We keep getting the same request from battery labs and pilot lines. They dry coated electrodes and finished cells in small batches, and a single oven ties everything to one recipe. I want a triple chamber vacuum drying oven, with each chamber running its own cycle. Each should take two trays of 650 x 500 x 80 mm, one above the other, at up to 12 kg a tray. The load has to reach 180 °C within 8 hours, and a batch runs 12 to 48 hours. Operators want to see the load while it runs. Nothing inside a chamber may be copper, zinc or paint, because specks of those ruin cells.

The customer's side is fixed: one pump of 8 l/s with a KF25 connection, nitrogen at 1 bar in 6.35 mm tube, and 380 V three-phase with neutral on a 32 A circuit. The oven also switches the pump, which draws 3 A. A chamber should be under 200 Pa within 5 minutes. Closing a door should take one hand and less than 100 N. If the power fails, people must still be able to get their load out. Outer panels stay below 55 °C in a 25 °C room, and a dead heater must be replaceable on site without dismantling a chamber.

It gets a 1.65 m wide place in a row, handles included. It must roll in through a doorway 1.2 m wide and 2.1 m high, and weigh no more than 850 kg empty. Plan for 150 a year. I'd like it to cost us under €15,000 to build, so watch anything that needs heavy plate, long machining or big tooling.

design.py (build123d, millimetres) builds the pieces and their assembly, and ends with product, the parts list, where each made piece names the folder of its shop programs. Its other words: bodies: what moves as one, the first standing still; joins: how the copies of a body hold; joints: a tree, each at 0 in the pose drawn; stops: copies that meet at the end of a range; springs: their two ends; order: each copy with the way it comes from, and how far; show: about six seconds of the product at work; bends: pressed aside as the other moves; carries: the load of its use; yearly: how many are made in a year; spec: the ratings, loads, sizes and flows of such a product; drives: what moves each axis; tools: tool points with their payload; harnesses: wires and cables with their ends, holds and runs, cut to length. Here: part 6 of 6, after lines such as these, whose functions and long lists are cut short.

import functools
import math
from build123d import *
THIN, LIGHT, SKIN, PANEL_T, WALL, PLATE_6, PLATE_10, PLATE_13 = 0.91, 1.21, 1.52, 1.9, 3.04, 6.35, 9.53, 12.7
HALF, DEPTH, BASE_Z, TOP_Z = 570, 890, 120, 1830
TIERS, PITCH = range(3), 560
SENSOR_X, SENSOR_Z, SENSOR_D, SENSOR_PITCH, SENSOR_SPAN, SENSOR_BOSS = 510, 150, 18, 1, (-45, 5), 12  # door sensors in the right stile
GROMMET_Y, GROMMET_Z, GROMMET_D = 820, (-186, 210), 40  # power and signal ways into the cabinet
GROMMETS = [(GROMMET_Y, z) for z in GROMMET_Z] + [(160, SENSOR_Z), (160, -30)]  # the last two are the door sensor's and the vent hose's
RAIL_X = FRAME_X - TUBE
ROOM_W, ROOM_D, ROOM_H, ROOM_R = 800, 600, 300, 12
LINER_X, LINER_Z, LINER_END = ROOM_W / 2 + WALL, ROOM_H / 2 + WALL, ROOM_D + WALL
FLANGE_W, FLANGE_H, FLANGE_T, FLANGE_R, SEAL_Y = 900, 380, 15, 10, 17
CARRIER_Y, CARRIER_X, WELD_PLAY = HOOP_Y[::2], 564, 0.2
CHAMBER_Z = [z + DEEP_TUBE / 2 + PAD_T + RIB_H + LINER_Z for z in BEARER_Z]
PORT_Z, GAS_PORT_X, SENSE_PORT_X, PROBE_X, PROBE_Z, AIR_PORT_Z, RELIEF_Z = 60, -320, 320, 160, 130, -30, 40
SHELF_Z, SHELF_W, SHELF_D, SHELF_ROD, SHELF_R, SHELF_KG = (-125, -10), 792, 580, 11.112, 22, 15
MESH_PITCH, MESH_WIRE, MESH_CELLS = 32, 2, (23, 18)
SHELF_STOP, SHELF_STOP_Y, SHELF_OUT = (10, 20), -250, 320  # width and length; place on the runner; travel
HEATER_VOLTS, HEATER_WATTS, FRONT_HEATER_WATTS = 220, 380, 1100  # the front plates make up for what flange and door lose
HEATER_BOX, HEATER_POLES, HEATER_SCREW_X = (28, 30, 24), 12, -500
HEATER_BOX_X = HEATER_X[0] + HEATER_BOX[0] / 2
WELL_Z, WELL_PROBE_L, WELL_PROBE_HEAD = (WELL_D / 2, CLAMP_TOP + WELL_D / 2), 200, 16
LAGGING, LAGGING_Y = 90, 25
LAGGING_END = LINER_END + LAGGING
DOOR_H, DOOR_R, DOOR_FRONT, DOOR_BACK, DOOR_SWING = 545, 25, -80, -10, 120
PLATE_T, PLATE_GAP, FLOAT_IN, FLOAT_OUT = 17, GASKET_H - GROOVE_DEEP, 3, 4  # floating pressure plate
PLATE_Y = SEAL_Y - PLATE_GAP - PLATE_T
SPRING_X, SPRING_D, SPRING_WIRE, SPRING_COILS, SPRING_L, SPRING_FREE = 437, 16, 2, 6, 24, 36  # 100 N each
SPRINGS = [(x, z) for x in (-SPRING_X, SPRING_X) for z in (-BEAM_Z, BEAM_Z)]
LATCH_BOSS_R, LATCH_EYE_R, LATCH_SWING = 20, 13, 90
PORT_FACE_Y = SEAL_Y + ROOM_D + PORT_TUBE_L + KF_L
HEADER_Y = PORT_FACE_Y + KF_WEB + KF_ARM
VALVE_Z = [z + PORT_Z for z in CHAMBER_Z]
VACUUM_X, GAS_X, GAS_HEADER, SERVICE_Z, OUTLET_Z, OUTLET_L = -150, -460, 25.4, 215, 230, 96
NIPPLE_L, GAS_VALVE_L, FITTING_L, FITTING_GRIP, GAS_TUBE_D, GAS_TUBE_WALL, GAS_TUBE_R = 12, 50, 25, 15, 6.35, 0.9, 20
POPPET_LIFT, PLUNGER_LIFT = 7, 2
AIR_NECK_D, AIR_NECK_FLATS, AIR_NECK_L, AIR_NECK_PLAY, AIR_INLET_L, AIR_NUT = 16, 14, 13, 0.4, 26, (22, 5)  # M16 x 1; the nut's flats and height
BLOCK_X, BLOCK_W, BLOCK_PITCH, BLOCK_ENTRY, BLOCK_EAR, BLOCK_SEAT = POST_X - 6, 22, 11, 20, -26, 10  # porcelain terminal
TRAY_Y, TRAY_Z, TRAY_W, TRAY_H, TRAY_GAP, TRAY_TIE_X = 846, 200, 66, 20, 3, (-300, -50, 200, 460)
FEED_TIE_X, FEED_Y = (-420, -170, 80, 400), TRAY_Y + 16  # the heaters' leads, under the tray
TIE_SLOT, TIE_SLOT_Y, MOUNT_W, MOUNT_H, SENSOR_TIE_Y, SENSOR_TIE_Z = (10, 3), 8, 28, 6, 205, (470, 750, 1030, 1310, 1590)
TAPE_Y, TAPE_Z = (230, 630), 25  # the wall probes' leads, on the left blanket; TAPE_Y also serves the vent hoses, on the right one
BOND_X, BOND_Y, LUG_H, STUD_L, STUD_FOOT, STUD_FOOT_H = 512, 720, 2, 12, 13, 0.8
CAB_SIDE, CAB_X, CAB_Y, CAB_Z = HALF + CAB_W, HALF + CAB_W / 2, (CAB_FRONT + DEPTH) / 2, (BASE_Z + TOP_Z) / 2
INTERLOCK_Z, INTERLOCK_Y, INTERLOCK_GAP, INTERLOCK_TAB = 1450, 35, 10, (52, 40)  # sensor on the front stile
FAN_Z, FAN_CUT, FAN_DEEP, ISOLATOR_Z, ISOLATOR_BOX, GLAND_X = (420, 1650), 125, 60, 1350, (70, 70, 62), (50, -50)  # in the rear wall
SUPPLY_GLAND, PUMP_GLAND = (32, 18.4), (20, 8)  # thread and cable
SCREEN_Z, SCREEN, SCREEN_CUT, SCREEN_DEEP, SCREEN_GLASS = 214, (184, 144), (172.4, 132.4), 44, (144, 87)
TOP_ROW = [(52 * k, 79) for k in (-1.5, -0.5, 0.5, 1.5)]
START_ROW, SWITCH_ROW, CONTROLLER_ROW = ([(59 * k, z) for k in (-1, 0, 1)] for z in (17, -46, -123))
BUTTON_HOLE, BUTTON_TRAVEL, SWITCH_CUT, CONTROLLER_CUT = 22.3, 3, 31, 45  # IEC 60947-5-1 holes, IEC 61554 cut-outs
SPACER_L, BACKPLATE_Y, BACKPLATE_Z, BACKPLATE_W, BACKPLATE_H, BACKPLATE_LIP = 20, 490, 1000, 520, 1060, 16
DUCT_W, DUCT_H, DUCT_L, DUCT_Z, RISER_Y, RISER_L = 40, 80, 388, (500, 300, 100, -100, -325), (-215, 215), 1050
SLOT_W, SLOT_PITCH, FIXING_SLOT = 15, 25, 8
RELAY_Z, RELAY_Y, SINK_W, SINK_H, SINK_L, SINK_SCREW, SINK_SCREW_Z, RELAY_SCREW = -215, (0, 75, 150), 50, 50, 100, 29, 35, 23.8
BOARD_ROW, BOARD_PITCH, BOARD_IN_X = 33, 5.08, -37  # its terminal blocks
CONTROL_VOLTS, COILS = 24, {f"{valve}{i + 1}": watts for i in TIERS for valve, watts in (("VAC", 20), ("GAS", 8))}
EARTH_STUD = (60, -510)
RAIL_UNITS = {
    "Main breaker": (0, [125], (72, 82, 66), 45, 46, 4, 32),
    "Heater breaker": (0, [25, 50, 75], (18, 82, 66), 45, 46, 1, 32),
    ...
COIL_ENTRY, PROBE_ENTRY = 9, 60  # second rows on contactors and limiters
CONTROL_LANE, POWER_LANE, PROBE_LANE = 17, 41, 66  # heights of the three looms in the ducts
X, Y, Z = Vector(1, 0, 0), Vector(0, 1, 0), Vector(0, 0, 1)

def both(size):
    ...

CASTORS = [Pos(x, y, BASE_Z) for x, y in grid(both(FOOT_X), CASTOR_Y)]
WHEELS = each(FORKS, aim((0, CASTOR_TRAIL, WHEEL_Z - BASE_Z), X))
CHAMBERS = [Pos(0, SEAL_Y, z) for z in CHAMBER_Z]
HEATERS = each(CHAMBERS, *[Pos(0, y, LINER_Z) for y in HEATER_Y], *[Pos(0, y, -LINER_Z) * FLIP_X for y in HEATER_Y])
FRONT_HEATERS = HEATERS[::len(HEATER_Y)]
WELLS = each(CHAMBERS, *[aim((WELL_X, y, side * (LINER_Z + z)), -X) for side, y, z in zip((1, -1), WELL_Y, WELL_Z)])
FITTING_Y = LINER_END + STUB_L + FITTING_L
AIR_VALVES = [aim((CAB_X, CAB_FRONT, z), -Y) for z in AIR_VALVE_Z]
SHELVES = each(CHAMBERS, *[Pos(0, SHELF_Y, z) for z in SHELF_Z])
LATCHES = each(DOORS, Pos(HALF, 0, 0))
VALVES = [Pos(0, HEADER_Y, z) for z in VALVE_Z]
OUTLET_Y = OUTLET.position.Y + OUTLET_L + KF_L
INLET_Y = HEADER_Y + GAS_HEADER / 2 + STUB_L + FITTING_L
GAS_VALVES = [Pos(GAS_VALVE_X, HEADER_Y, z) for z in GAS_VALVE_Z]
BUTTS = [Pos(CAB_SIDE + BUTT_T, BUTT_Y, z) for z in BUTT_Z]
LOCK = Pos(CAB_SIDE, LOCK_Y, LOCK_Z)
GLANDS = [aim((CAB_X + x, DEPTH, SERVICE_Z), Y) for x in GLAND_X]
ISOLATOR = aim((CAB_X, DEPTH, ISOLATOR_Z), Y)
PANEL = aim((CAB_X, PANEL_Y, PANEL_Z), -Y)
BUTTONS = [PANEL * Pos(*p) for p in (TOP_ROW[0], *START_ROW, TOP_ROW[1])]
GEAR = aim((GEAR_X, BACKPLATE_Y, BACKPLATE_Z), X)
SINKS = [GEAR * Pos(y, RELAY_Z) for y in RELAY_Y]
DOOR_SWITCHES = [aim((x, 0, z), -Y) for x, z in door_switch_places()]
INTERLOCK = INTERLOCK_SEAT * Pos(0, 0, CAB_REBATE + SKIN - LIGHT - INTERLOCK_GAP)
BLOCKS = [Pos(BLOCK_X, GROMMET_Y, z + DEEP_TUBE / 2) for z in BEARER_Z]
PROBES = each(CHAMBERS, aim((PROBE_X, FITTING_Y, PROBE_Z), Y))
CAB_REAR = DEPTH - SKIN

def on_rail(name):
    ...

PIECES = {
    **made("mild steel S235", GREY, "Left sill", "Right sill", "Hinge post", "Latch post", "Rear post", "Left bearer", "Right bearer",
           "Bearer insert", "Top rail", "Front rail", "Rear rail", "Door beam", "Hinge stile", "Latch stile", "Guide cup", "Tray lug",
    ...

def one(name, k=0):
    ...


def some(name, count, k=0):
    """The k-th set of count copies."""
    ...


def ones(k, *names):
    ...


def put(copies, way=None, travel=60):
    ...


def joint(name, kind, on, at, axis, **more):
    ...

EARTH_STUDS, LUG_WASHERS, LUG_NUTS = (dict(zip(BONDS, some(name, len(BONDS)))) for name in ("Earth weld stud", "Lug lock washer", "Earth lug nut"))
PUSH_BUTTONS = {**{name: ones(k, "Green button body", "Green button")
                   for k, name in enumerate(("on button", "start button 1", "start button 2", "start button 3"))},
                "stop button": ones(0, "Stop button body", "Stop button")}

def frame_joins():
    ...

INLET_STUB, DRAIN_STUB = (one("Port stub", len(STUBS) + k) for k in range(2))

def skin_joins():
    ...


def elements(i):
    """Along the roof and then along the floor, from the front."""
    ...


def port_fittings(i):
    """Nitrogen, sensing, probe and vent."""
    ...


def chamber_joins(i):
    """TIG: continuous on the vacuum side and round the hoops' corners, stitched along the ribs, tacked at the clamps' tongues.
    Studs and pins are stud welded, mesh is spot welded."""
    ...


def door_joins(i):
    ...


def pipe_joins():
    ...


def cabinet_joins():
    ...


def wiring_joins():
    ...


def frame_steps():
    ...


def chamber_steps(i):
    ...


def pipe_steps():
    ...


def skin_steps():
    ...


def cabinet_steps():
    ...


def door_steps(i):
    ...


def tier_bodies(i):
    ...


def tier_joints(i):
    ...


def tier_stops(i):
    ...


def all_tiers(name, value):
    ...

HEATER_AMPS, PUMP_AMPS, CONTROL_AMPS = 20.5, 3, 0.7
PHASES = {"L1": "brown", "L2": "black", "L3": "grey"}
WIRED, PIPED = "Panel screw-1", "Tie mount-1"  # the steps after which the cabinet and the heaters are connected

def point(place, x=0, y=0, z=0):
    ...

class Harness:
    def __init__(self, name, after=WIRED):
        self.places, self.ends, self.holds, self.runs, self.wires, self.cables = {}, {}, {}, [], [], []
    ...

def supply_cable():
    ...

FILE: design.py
def pump_cable():
    h, d = Harness("Pump cable"), PUMP_GLAND[1]
    h.end("motor", None, "open", point(GLANDS[1], z=70), -Y)
    h.rail_end("terminals", "Pump terminals", -1)
    h.hold("gland", point(GLANDS[1], z=10), Y, by="Pump cable gland-1")
    h.tie(d, "pump")
    h.run("terminals", (HALF + 70, BACKPLATE_Y, 250), "pump", "gland", "motor")
    h.cable("4x1.5 cable", d, "terminals", "motor", *[(f"Pump {net}", k + 1, k + 1, colour, PUMP_AMPS) for k, (net, colour) in enumerate(PHASES.items())],
            ("PE", 4, 4, "green-yellow"))
    return h


def power_loom():
    h = Harness("Power loom")
    for key, name, k in [("main", "Main breaker", 0), ("control", "Control breaker", 0), ("motor", "Pump breaker", 0),
                         *[(f"breaker {i + 1}", "Heater breaker", i) for i in TIERS], *[(f"contactor {k + 1}", "Contactor", k) for k in range(4)]]:
        h.rail_end(f"{key} top", name, 1, k)
        h.rail_end(f"{key} foot", name, -1, k)
    h.rail_end("supply", "Power supply", -1)
    for key, name in (("pump", "Pump terminals"), ("neutral", "Power terminals"), ("earth", "Earth terminals")):
        h.rail_end(key, name, 1)
    for i in TIERS:
        h.ferrules(f"relay {i + 1}", one("Solid state relay", i), point(SINKS[i], 0, 29, SINK_H + 20), Z, Y, 2, 28)
    inner, outer = list(h.ends), {"isolator": (450, (CAB_X - 25, 810, 1450))}
    h.isolator_end(1)
    h.tie(10, "heater")
    for i, level in zip(TIERS, (-RISER_L / 2, -225, 350)):
        h.block_end(f"heater {i + 1}", i, 1)
        outer[f"heater {i + 1}"] = (level, *["heater"] * (i == 0), (HALF + 25, GROMMET_Y, CHAMBER_Z[i] + GROMMET_Z[0]))
    h.lay_in_ducts(1, POWER_LANE, inner, outer)

    for n, (net, colour) in enumerate(PHASES.items(), 1):
        heavy, heater, light = f"6 mm2 silicone {colour}", f"4 mm2 silicone {colour}", f"1.5 mm2 {colour}"
        h.wire(f"{net} on", f"10 mm2 {colour}", HEATER_AMPS + PUMP_AMPS, f"isolator.{n}", f"main foot.{n}")
        h.wire(net, heavy, HEATER_AMPS + PUMP_AMPS, f"main top.{n}", f"breaker {n} top.1")
        h.wire(net, heavy, PUMP_AMPS, f"breaker {n} top.1", *["control top.1"] * (n == 1), f"motor top.{n}")
        h.wire(f"H{n} fused", heater, HEATER_AMPS, f"breaker {n} foot.1", f"contactor {n} top.2")
        h.wire(f"H{n} armed", heater, HEATER_AMPS, f"contactor {n} foot.2", f"relay {n}.1")
        h.wire(f"H{n}", heater, HEATER_AMPS, f"relay {n}.2", f"heater {n}.3")
        h.wire("N", "4 mm2 silicone blue", HEATER_AMPS, f"heater {n}.2", f"neutral.{n + 1}")
        h.wire("PE", "4 mm2 silicone green-yellow", 0, f"earth.{n + 1}", f"heater {n}.1")
        h.wire(f"Pump {net} fused", light, PUMP_AMPS, f"motor foot.{n}", f"contactor 4 top.{n}")
        h.wire(f"Pump {net}", light, PUMP_AMPS, f"contactor 4 foot.{n}", f"pump.{n}")
    h.wire("N on", "10 mm2 blue", HEATER_AMPS, "isolator.4", "main foot.4")
    h.wire("N", "6 mm2 silicone blue", HEATER_AMPS, "main top.4", "neutral.5")
    h.wire("PE", "6 mm2 green-yellow", 0, "isolator.5", "earth.5")
    h.wire("PE", "1.5 mm2 green-yellow", 0, "earth.1", "supply.4")
    h.wire("Control L", "1.5 mm2 brown", CONTROL_AMPS, "control foot.1", "supply.2")
    h.wire("N", "1.5 mm2 blue", CONTROL_AMPS, "supply.3", "neutral.1")
    return h

def heater_leads(i):
    """From the porcelain terminal up the post, under the tray to the left side, and from element to element: forward along the roof, back along the floor."""
    h, n, z = Harness(f"Heater leads {i + 1}", PIPED), i + 1, CHAMBER_Z[i]
    h.block_end("block", i, -1)
    h.lug(f"chamber {n}", Z)
    fork, trays, chain, watts = point(BLOCKS[i], -60, 0, BLOCK_ENTRY), [f"tray {letter}" for letter in "abcd"], [], []
    h.hold("fork", fork, X)
    h.tie(10, f"feed {n}a", f"feed {n}b", f"feed {n}c")
    for key, x in zip(trays, FEED_TIE_X[::-1]):
        h.hold(key, (x, FEED_Y, z + TRAY_Z - LIGHT - 5.3), X, tie=one("Cable tray", i))
    for k in (3, 2, 1, 0, 4, 5, 6, 7):
        place = HEATERS[8 * i + k]
        chain.append(f"element {8 * i + k + 1}")
        watts.append(FRONT_HEATER_WATTS if place in FRONT_HEATERS else HEATER_WATTS)
        h.ferrules(chain[-1], elements(i)[k], point(place, HEATER_BOX_X, 0, -HEATER_BOX[2]), -Plane(place).z_dir, X, 2, HEATER_POLES)
    left, right = [(x, FEED_Y, z + TRAY_Z - 30) for x in both(RAIL_X - 40)]
    h.run("block", "fork")
    h.run("fork", fork + Vector(-25, 20, 35), f"feed {n}c", f"feed {n}b", right, *trays, left, f"feed {n}a", (HEATER_BOX_X, 720, z + 50), chain[0])
    for a, b in zip(chain, chain[1:]):
        h.run(a, (h.places[a] + h.places[b]) / 2 + (h.ends[a]["out"] + h.ends[b]["out"]) * 35 + X * 12, b)
    h.run("fork", fork + Vector(-25, -30, 10), (BOND_X, SEAL_Y + LAGGING_END - 30, z - 140), (BOND_X, SEAL_Y + CARRIER_Y[1] + 50, z - 130), f"chamber {n}")
    for net, colour, way, pole in ((f"H{n}", "brown", 3, 1), ("N", "blue", 2, 2)):
        pins = [f"block.{way}", *[f"{key}.{pole}" for key in chain]]
        for k, pair in enumerate(zip(pins, pins[1:])):
            h.wire(net, f"4 mm2 silicone {colour}", round(sum(watts[k:]) / HEATER_VOLTS, 1), *pair)
    h.wire("PE", "4 mm2 PTFE green-yellow", 0, "block.1", f"chamber {n}.1")
    if i == 0:
        h.lug("frame", -X)
        h.run("fork", fork + Vector(-20, -45, -10), "frame")
        h.wire("PE", "4 mm2 PTFE green-yellow", 0, "block.1", "frame.1")
    return h


def vent_hose(i):
    """Taped along the right blanket before the skin covers it, then drawn through its grommet and connected in the cabinet's front.
    Its bends take up the hot chamber's growth."""
    h, tapes = Harness(f"Vent hose {i + 1}"), ("rear tape", "front tape")
    h.end("port", port_fittings(i)[3], "fitting", point(CHAMBERS[i], SENSE_PORT_X, FITTING_Y, AIR_PORT_Z), Y)
    h.end("valve", one("Vent valve", i), "fitting", point(AIR_VALVES[i], z=-AIR_INLET_L), Y)
    for key, y in zip(tapes, TAPE_Y[::-1]):
        h.hold(key, point(CHAMBERS[i], LINER_X + LAGGING + 3.7, y, AIR_PORT_Z), Y, by="tape", on=one("Side insulation", 2 * i))
    valve, hole = h.places["valve"], point(LATCHES[i], 0, *GROMMETS[3])
    h.run("port", h.places["port"] + Vector(25, 50), h.places[tapes[0]] + Vector(13, 128), *tapes, hole, hole + Vector(45, -5),
          valve + Vector(-20, 60, (hole.Z - valve.Z) / 6), "valve")
    h.cable("PFA hose 6.35", GAS_TUBE_D, "port", "valve")
    return h


def panel_point(place, depth, rise=0):
    return point(PANEL, place[0], place[1] + rise, -depth)


def control_loom():
    h = Harness("Control loom")
    for key, name, side in (("supply", "Power supply", 1), ("inputs", "PLC", 1), ("outputs", "PLC", -1), ("analogue", "Analogue module", 1),
                            ("hold top", "Control relay", 1), ("hold foot", "Control relay", -1), ("strip", "Signal terminals", 1),
                            ("valves", "Valve terminals", 1)):
        h.rail_end(key, name, side)
    for k, place in enumerate(on_rail("Contactor")):
        h.ferrules(f"coil {k + 1}", one("Contactor", k), point(place, 0, 40, COIL_ENTRY), Z, Y, 2, 7.5)
    for i in TIERS:
        h.rail_end(f"limiter {i + 1}", "Temperature limiter", 1, i)
        h.ferrules(f"relay {i + 1}", one("Solid state relay", i), point(SINKS[i], 0, -29, SINK_H + 20), -Z, Y, 2, 28)
    for ref, u, side in (("J1", BOARD_IN_X, 1), ("J2", 0, 1), ("J3", 0, -1)):
        h.board_end(ref, u, side)
    inner = list(h.ends)

    # key, copy, terminals, ways and pitch, in the order of their slots up the front riser
    devices = [*[(f"controller {i + 1}", one("Temperature controller", i), panel_point(CONTROLLER_ROW[i], 72, -12), 6, 6.5) for i in TIERS[::-1]],
               *[(f"gauge {i + 1}", one("Pressure switch", i), panel_point(SWITCH_ROW[i], 26, 9), 4, 4) for i in TIERS],
               *[(f"start {i + 1}", one("Green button body", i + 1), panel_point(START_ROW[i], 48), 4, 4) for i in TIERS],
               *[(key, one(name), panel_point(place, 48), ways, 16 / ways) for place, (key, name, ways) in zip(
                   TOP_ROW, (("on", "Green button body", 4), ("stop", "Stop button body", 2), ("alarm", "Alarm lamp", 2), ("buzzer", "Buzzer", 2)))],
               ("screen", "Touchscreen-1", panel_point((0, SCREEN_Z), SCREEN_DEEP), 4, 5)]
    for key, copy, at, ways, pitch in devices:
        h.ferrules(key, copy, at, Y, X, ways, pitch)
    outer = {key: (SLOT_PITCH * (k + 3 * (k > 2)), at + Y * 30) for k, (key, _, at, *_) in enumerate(devices)}
    h.end("interlock", "Door sensor-4", "lead", point(INTERLOCK, z=SENSOR_SPAN[0]), -X)
    h.lay_in_ducts(0, CONTROL_LANE, inner, {**outer, "interlock": (INTERLOCK_Z - BACKPLATE_Z, h.places["interlock"] - X * 40)})

    plus, minus, signal = "0.5 mm2 red", "0.5 mm2 white", "0.5 mm2 blue"
    limiters, starts, gauges, controllers = ([f"{kind} {i + 1}" for i in TIERS] for kind in ("limiter", "start", "gauge", "controller"))

    def pin(n, *keys):
        return [f"{key}.{n}" for key in keys]

    h.wire("+24V", "1.5 mm2 red", 5.5, "supply.2", "strip.1")
    h.wire("0V", "1.5 mm2 white", 5.5, "supply.3", "strip.5")
    h.wire("+24V", plus, 0.7, "strip.2", *pin(1, "inputs", "analogue", *limiters), "outputs.13")
    h.wire("0V", minus, 0.7, "strip.6", *pin(2, "inputs", "analogue", *limiters))
    h.wire("+24V", plus, 0.9, "strip.3", *pin(1, *controllers, *gauges, *starts, "screen", "interlock"))
    h.wire("0V", minus, 0.9, "strip.7", *pin(2, *controllers, *gauges), *pin(4, *starts, "on"), *pin(2, "alarm", "buzzer", "screen", "interlock"))
    h.wire("0V", minus, 0.7, "strip.8", "hold foot.3", *pin(2, "coil 4", "coil 1", "coil 2", "coil 3"))
    h.wire("0V", "0.75 mm2 white", 2.5, "strip.9", "J1.1")
    h.wire("Cabinet shut", signal, 0.05, "interlock.3", "stop.1")
    h.wire("Not stopped", signal, 0.05, "stop.2", "on.1", "hold top.1")
    h.wire("Held on", signal, 0.05, "on.2", "hold top.3", "hold foot.1")
    h.wire("+24V", "0.75 mm2 red", 3.2, "strip.4", "hold top.2")
    h.wire("+24S", "0.75 mm2 orange", 2.5, "hold foot.2", "J1.2")
    h.wire("+24S", "0.5 mm2 orange", 0.7, "hold foot.2", "outputs.1", "inputs.15", "on.3")
    h.wire("Pump on", signal, 0.17, "outputs.5", "coil 4.1")
    h.wire("Alarm", signal, 0.02, "outputs.17", "alarm.1")
    h.wire("Buzzer", signal, 0.03, "outputs.18", "buzzer.1")
    for n, (limiter, start, gauge, controller) in enumerate(zip(limiters, starts, gauges, controllers), 1):
        for net, amps, *pins in (("Heat", 0.17, f"outputs.{1 + n}", f"{limiter}.3"), ("Heat safe", 0.17, f"{limiter}.4", f"coil {n}.1"),
                                 ("Too hot", 0.01, f"{limiter}.5", f"inputs.{11 + n}"), ("Door", 0.01, f"strip.{9 + n}", f"inputs.{2 + n}"),
                                 ("Start", 0.01, f"{start}.2", f"inputs.{8 + n}"), ("Running", 0.02, f"outputs.{13 + n}", f"{start}.3"),
                                 ("Vacuum reached", 0.01, f"{gauge}.3", f"inputs.{5 + n}"), ("Pressure", 0.02, f"{gauge}.4", f"analogue.{2 + n}"),
                                 ("Pulse", 0.02, f"{controller}.3", f"relay {n}.1"), ("Pulse return", 0.02, f"{controller}.4", f"relay {n}.2")):
            h.wire(f"{net} {n}", signal, amps, *pins)
    for k, (net, watts) in enumerate(COILS.items()):
        h.wire(net, signal, 0.01, f"outputs.{6 + k}", f"J2.{len(COILS) - k}")
        for way, pole, size in ((2 * k + 1, "+24C", plus), (2 * k + 2, f"{net}_COIL", signal)):
            h.wire(pole, size, round(watts / CONTROL_VOLTS, 2), f"J3.{way}", f"valves.{way}")
    bus = [("screen", 3), ("inputs", 17), *[(key, 5) for key in controllers]]
    for (a, m), (b, n) in zip(bus, bus[1:]):
        h.cable("2x0.25 twisted pair cable", 3.2, a, b, ("RS485 A", m, n, "yellow", 0.05), ("RS485 B", m + 1, n + 1, "green", 0.05))
    return h


def field_loom():
    """Solenoids, door sensors and fan to the terminals; probes and sensing hoses through the middle duct to their instruments."""
    h = Harness("Field cables")
    h.rail_end("valves", "Valve terminals", -1)
    h.rail_end("strip", "Signal terminals", -1)
    h.end("fan", "Filter fan-1", "lead", (CAB_X - 52, DEPTH - FAN_DEEP, FAN_Z[0] - 52), -Y)
    h.cable("2x0.5 cable", 4.6, "fan", "strip", ("+24V", 1, 4, "red", 0.2), ("0V", 2, 8, "black", 0.2))
    h.tie(21, "trunk 1", "trunk 2")
    h.tie(15, "trunk 3", "trunk 4")
    h.tie(15, "foot 1", "foot 2")
    h.hold("trunk fork", (HALF + 58, CAB_REAR - 20, BACKPLATE_Z + DUCT_Z[2] + 30), Z)
    h.run("trunk 4", "trunk 3", "trunk fork", "trunk 2", "trunk 1", (HALF + 58, CAB_REAR - 50, 570), "foot 1", "foot 2", cover="ties")
    h.run("fan", "foot 1")
    h.run("foot 2", h.places["valves"] - Z * 90, "valves", cover="ties")
    front = [f"sensor {k + 1}" for k in range(len(SENSOR_TIE_Z))]
    for key, d in zip(front, (10, 9, 9, 5, 5)):
        h.tie(d, key)
    h.hold("strip fork", h.places["strip"] - Z * 80, Z)
    h.run("foot 2", h.places["strip"] + Vector(0, 35, -125), "strip fork", "strip")
    h.run(*front[::-1], (HALF + 25, SENSOR_TIE_Y + 70, SENSOR_TIE_Z[0] - 70), "strip fork")

    forks = [f"limiter fork {i + 1}" for i in TIERS]
    for key, u in zip([*forks, "panel fork"], [*[u + 45 for u in RAIL_UNITS["Temperature limiter"][1]], RISER_Y[0] + 10]):
        h.hold(key, point(GEAR, u, DUCT_Z[2], PROBE_LANE), Y)
    h.run("trunk fork", point(GEAR, RISER_Y[1] + 50, DUCT_Z[2], PROBE_LANE), forks[2], cover="ties")
    h.run(*forks[::-1], "panel fork", **{"in": "Cross duct-3"})

    for i, trunk in zip(TIERS, ("trunk 1", "trunk fork", "trunk 4")):
        n, z = i + 1, CHAMBER_Z[i]
        trays = [f"tray {n}{letter}" for letter in "abcd"]
        for key, x, d in zip(trays, TRAY_TIE_X, (9, 9, 10.5, 15)):
            h.hold(key, (x, TRAY_Y, z + TRAY_Z + d / 2 + 0.3), X, tie=one("Cable tray", i))

        def over_tray(k, back):
            return (TRAY_TIE_X[k] - back, TRAY_Y - TRAY_W / 2 - 10, z + TRAY_Z + 10)

        h.end(f"VAC{n}", one("Vacuum solenoid", i), "lead", point(VALVES[i], 58, 0, 81), X)
        h.end(f"GAS{n}", one("Nitrogen solenoid", i), "lead", point(GAS_VALVES[i], 32, 0, 52), Z)
        h.end(f"door {n}", one("Door sensor", i), "lead", point(DOOR_SWITCHES[i], z=SENSOR_SPAN[0]), Y)
        h.end(f"port {n}", port_fittings(i)[1], "fitting", point(CHAMBERS[i], SENSE_PORT_X, FITTING_Y, PORT_Z), Y)
        h.end(f"gauge {n}", one("Pressure switch", i), "fitting", panel_point(SWITCH_ROW[i], 44, -5), Y)
        h.ferrules(f"controller {n}", one("Temperature controller", i), panel_point(CONTROLLER_ROW[i], 72, 12), Y, X, 4, 6.5)
        h.ferrules(f"limiter {n}", one("Temperature limiter", i), point(on_rail("Temperature limiter")[i], 0, -45, PROBE_ENTRY), -Z, Y, 2, 5.6)
        h.run(f"GAS{n}", over_tray(0, 80), *trays[:3])
        h.run(*trays[2:], *[(x, GROMMET_Y, z + GROMMET_Z[1]) for x in (HALF, HALF + 25)], trunk, cover="ties")
        h.run(f"VAC{n}", over_tray(2, 70), trays[2])
        h.run(f"door {n}", *[(x, GROMMETS[2][0] - back, z + SENSOR_Z) for x, back in ((SENSOR_X + 15, 30), (HALF, 0), (HALF + 25, -15))], front[2 * i])
        h.run(f"port {n}", (SENSE_PORT_X, HEADER_Y, z + 130), over_tray(3, 90), trays[3])
        h.run("panel fork", f"gauge {n}")
        h.run("panel fork", h.places["panel fork"] + Vector(8 * i, -36, -6), h.places[f"controller {n}"] + Vector(-8 * i, 36, 4), f"controller {n}")
        h.run(forks[i], h.places[f"limiter {n}"] + Vector(0, 4, -42), f"limiter {n}")
        h.cable("PFA hose 6.35", GAS_TUBE_D, f"port {n}", f"gauge {n}")
        h.cable("3x0.5 cable", 5, f"door {n}", "strip", ("+24V", 1, n, "brown", 0.02), ("0V", 2, 4 + n, "blue", 0.02), (f"Door {n}", 3, 9 + n, "black", 0.01))
        for k, coil in enumerate((f"VAC{n}", f"GAS{n}"), 2 * i):
            amps = round(COILS[coil] / CONTROL_VOLTS, 2)
            h.cable("2x0.5 cable", 4.6, coil, "valves", ("+24C", 1, 2 * k + 1, "brown", amps), (f"{coil}_COIL", 2, 2 * k + 2, "blue", amps))

        h.end(f"probe {n}", one("Thermocouple", i), "lead", point(PROBES[i], z=50), Y)
        for k, key in enumerate((f"roof {n}", f"floor {n}"), 2 * i):
            h.end(key, one("Wall thermocouple", k), "lead", point(WELLS[k], z=WELL_PROBE_HEAD), -X)
        tapes = [f"tape {n}{letter}" for letter in "ab"]
        for key, y in zip(tapes, TAPE_Y):
            h.hold(key, point(CHAMBERS[i], -LINER_X - LAGGING - 3.7, y, TAPE_Z), Y, by="tape", on=one("Side insulation", 2 * i + 1))
        h.run(f"probe {n}", point(PROBES[i], 35, 0, 80), over_tray(3, 110), trays[3])
        for key, way in ((f"roof {n}", -Z), (f"floor {n}", Z)):
            h.run(key, h.places[key] - X * 33 + way * 18, h.places[key] - X * 28 + way * 70, h.places[tapes[0]] - Y * 60, tapes[0], dressed=True)
        h.run(*tapes, h.places[tapes[1]] + Vector(15, 90, 40), over_tray(0, 70), trays[0])
        for key, reader, way in ((f"probe {n}", f"controller {n}", 1), (f"roof {n}", f"controller {n}", 3), (f"floor {n}", f"limiter {n}", 1)):
            h.cable("2x0.25 screened type K cable", 4, key, reader, (f"NiCr {key}", 1, way, "green"), (f"NiAl {key}", 2, way + 1, "white"))
    return h


def earth_bonds():
    h, strap = Harness("Earth bonds"), Harness("Door bond", "Cabinet hinge screw-1")
    h.rail_end("earth", "Earth terminals", -1)
    h.end("plate", "Earth stud-1", "ring M6", point(GEAR, *EARTH_STUD), Y, row=X)
    h.lug("cabinet", -Z)
    h.lug("skin", Z)
    h.hold("fork", h.places["earth"] - Z * 35, Z)
    h.run("earth", "fork", h.places["fork"] - Z * 30, h.places["plate"] + Y * 35 + X * 4, "plate", dressed=True)
    h.run("fork", (HALF + 125, 670, 490), (CAB_X, 820, 505), "cabinet")
    h.run("fork", (HALF + 95, 630, 480), (HALF + 60, 630, 400), "skin")
    for way, key in enumerate(("plate", "skin", "cabinet"), 2):
        h.wire("PE", "6 mm2 green-yellow", 0, f"earth.{way}", f"{key}.1")
    strap.lug("hinge", Z)
    strap.lug("door", -Z)
    strap.run("hinge", (CAB_SIDE - 70, 850, 640), (CAB_SIDE - 60, 760, 720), "door")
    strap.wire("PE", "4 mm2 flex green-yellow", 0, "hinge.1", "door.1")
    return h, strap


# Supplies and what they feed:
#   380 V, 3 phases + N + PE, 50 Hz, 24 A with the pump: Supply cable (5 x 10 mm2), Cable gland, Isolator switch, Main breaker (C32, 30 mA).
#   220 V, 20.5 A, one phase to each chamber (Power loom, 4 mm2 silicone, good for 34 A in a group): Heater breaker (C25), Contactor-1 to 3,
#     Solid state relay, lower Grommet, Porcelain terminal, Heater leads, two Front heater elements (5 A each) and six Heater elements (1.7 A each)
#     in parallel, and back to the Power terminals.
#   380 V, 3 A to the pump, which stands apart: Pump breaker, Contactor-4, Pump terminals, Pump cable (4 x 1.5 mm2).
#   24 V, limited to 6.3 A, from the Power supply behind the Control breaker (C6), by the Signal terminals (Control loom, 0.5 mm2):
#     PLC, Analogue module, Temperature limiters, Touchscreen, instruments, Door sensors and Filter fan.
#   24 V switched: Green button-1 pulls the Control relay in, which holds itself until the Stop button, or Door sensor-4 as the cabinet
#     door opens, breaks its coil. It feeds the PLC outputs of the contactors, and the Valve board, which drives three Vacuum solenoids
#     (0.8 A each) and three Nitrogen solenoids (0.3 A each) by the Valve terminals and the Field cables (2 x 0.5 mm2) through the upper Grommets.
#   The Thermocouple in the chamber and the Wall thermocouple on its roof go to the Temperature controller, which pulses the Solid state relay:
#     the first sets the wall's target, which rises by 2 K/min to 100 C, then by 0.4 K/min, and to 230 C at most. The Wall thermocouple on the floor's
#     front element goes to the Temperature limiter (320 C), whose contact lies in the contactor's coil circuit; screened type K cable.
#     A PFA hose joins each chamber to its Pressure switch.
#   Nitrogen comes at 1 bar from the works' regulator; each chamber's Relief valve passes all that the orifice lets in.
#     Without power or gas, a chamber is let up to air by its Vent valve, through the Vent hose.
#   PLC inputs: Door sensors (an open door bars heat, vacuum and nitrogen), Pressure switches, Green buttons-2 to 4, limiters, Control relay.
#   PLC outputs: Valve board, contactors, button lamps, Alarm lamp, Buzzer. RS-485 joins Touchscreen, PLC and controllers.
#   Earth: Earth terminals to backplate, Power supply, cabinet and its door, Right skin, pump, and by the Porcelain terminals to the chambers
#     and the frame. The other skins, the covers and the Control panel are earthed through their screws, whose seats are masked from the paint.
product = {
    "name": "Triple chamber vacuum drying oven",
    "yearly": 150,
    "pieces": PIECES,
    "bodies": {
        "frame": ["Left sill-1"],
        **{name: copies for i in TIERS for name, copies in tier_bodies(i).items()},
        "cabinet door": ["Cabinet door-1", "Lock body-1", *some("Lock screw", 2), *some("Cabinet hinge door leaf", 3), *some("Cabinet hinge screw", 6, 1),
                         *some("Cabinet hinge nut", 6, 1), EARTH_STUDS["door"], LUG_WASHERS["door"], LUG_NUTS["door"]],
        "cabinet handle": ["Lock handle-1", "Lock cam-1", "Lock screw-3"],
        "isolator": ["Isolator knob-1"],
        **{name: [cap] for name, (_, cap) in PUSH_BUTTONS.items()},
        **{f"castor {k + 1}": [one("Castor fork", k)] for k in range(4)},
        **{f"wheel {k + 1}": [one("Castor wheel", k)] for k in range(4)},
    },
    "joins": [*frame_joins(), *skin_joins(), *[join for i in TIERS for join in chamber_joins(i) + door_joins(i)],
              *pipe_joins(), *cabinet_joins(), *wiring_joins()],
    "joints": [
        *[item for i in TIERS for item in tier_joints(i)],
        joint("cabinet door", "hinge", "frame", BUTTS[1].position, Z, range=[0, 180], after={"cabinet handle": 90}),
        joint("cabinet handle", "hinge", "cabinet door", LOCK.position, X, range=[0, 90], holds_by=["Lock body-1", "Lock handle-1"]),
        joint("isolator", "hinge", "frame", ISOLATOR.position, Y, range=[0, 90], holds_by=["Isolator front-1", "Isolator knob-1"]),
        *[joint(name, "slide", "frame", place.position, Y, range=[0, BUTTON_TRAVEL]) for name, place in zip(PUSH_BUTTONS, BUTTONS)],
        *[joint(f"castor {k + 1}", "hinge", "frame", place.position, Z) for k, place in enumerate(CASTORS)],
        *[joint(f"wheel {k + 1}", "hinge", f"castor {k + 1}", place.position, Plane(place).z_dir) for k, place in enumerate(WHEELS)],
    ],
    "stops": [
        *[stop for i in TIERS for stop in tier_stops(i)],
        {"joint": "cabinet door", "at": 180, "between": ones(1, "Cabinet hinge door leaf", "Cabinet hinge frame leaf")},
        *[{"joint": name, "at": at, "between": [cap, body]} for name, (body, cap) in PUSH_BUTTONS.items() for at in (0, BUTTON_TRAVEL)],
    ],
    "bends": [ones(i, *pair) for i in TIERS for pair in (("Door gasket", "Pressure plate"), ("Mouth seal", "Door liner"))],
    "springs": [{"copy": one("Plate spring", 4 * i + k), "from": [f"door {i + 1}", [x, PLATE_Y - SPRING_L, CHAMBER_Z[i] + z]],
                 "to": [f"plate {i + 1}", [x, PLATE_Y, CHAMBER_Z[i] + z]]} for i in TIERS for k, (x, z) in enumerate(SPRINGS)],
    "drives": [
        *[{"joint": f"vacuum valve {i + 1}", "by": ones(i, "Vacuum valve", "Vacuum poppet"), "rated": 100, "peak": 150, "speed": 70, "brake": False}
          for i in TIERS],
        *[{"joint": f"nitrogen valve {i + 1}", "by": ones(i, "Nitrogen valve", "Nitrogen plunger"), "rated": 10, "peak": 15, "speed": 100, "brake": False}
          for i in TIERS],
    ],
    "harnesses": [h.entry for h in (supply_cable(), power_loom(), *map(heater_leads, TIERS), *map(vent_hose, TIERS), control_loom(), field_loom(),
                                    pump_cable(), *earth_bonds())],
    "tools": [{"on": one("Shelf mesh", k), "at": list(place.position + Z * (SHELF_ROD / 2 + 2 * MESH_WIRE)), "payload_kg": SHELF_KG}
              for k, place in enumerate(SHELVES)],
    "carries": [{"on": [mesh], "newtons": 10 * SHELF_KG} for mesh in some("Shelf mesh", 6)],  # an estimated rating
    "order": [*frame_steps(), *[step for i in TIERS for step in chamber_steps(i)], *pipe_steps(), *skin_steps(),
              *cabinet_steps(), *[step for i in TIERS for step in door_steps(i)],
              put(some("Heater cover", 3), -X), put(some("Heater cover screw", 18), -X),
              put(["Service plate-1", *some("Rear cover", 2)], Y, 80), put(some("Cover screw", 16), Y)],
    "show": [
        {"move": {**all_tiers("start button", BUTTON_TRAVEL), **all_tiers("vacuum valve", POPPET_LIFT)}, "seconds": 0.4},
        {"move": {**all_tiers("start button", 0), **all_tiers("plate", PLATE_GAP)}, "seconds": 0.4},
        {"move": {**all_tiers("vacuum valve", 0), **all_tiers("nitrogen valve", PLUNGER_LIFT), **all_tiers("plate", 0)}, "seconds": 0.4},
        {"move": {**all_tiers("nitrogen valve", 0), **all_tiers("latch", LATCH_SWING), "cabinet handle": 90}, "seconds": 1},
        {"move": {"door 1": 45, "door 2": DOOR_SWING, "door 3": 80}, "seconds": 1.8},
        {"move": {"shelf 3": SHELF_OUT, "shelf 4": 220, "cabinet door": 110}, "seconds": 1.6},
    ],
    "spec": {
        "grams": 760000,
        "size": [1490, None, 1830],
        "loads": [{"joint": "latch 1", "newtons": 100},
                  {"in": "Liner half-1", "bar": 1}],  # the atmosphere presses from outside; inside there is 0.04 bar over it at most
        "volts": 380, "watts": 13500, "mbar": 1, "range_c": [35, 200], "bake_c": 200,
        "hot": {name: 300 for i in TIERS for name in elements(i)},
        "vacuum": [*some("Liner half", 6), *some("Rear wall", 3), *some("Chamber flange", 3), *some("Pressure plate", 3), "Vacuum header-1"],
        "mates": [["KF flange-7", "KF25 flange", [VACUUM_X, OUTLET_Y, OUTLET_Z], [0, 1, 0]],
                  *[[one("KF flange", i), "KF25 flange", [0, PORT_FACE_Y, VALVE_Z[i]], [0, 1, 0]] for i in TIERS],
                  [INLET_STUB, "G1/4"]],
        # the air's 1 bar is the pump's suction
        "flows": [flow for i in TIERS for flow in (
            {"of": "air", "bar": 1, "in": [0, SEAL_Y + ROOM_D + 10, VALVE_Z[i]], "out": [VACUUM_X, OUTLET_Y - 5, OUTLET_Z],
             "open": {f"vacuum valve {i + 1}": POPPET_LIFT}, "shut": {f"vacuum valve {i + 1}": 0}},
            {"of": "nitrogen", "bar": 1, "in": [GAS_X, INLET_Y - 5, SERVICE_Z], "out": [GAS_PORT_X, SEAL_Y + ROOM_D + 10, VALVE_Z[i]],
             "open": {f"nitrogen valve {i + 1}": PLUNGER_LIFT}, "shut": {f"nitrogen valve {i + 1}": 0}})],
    },
}
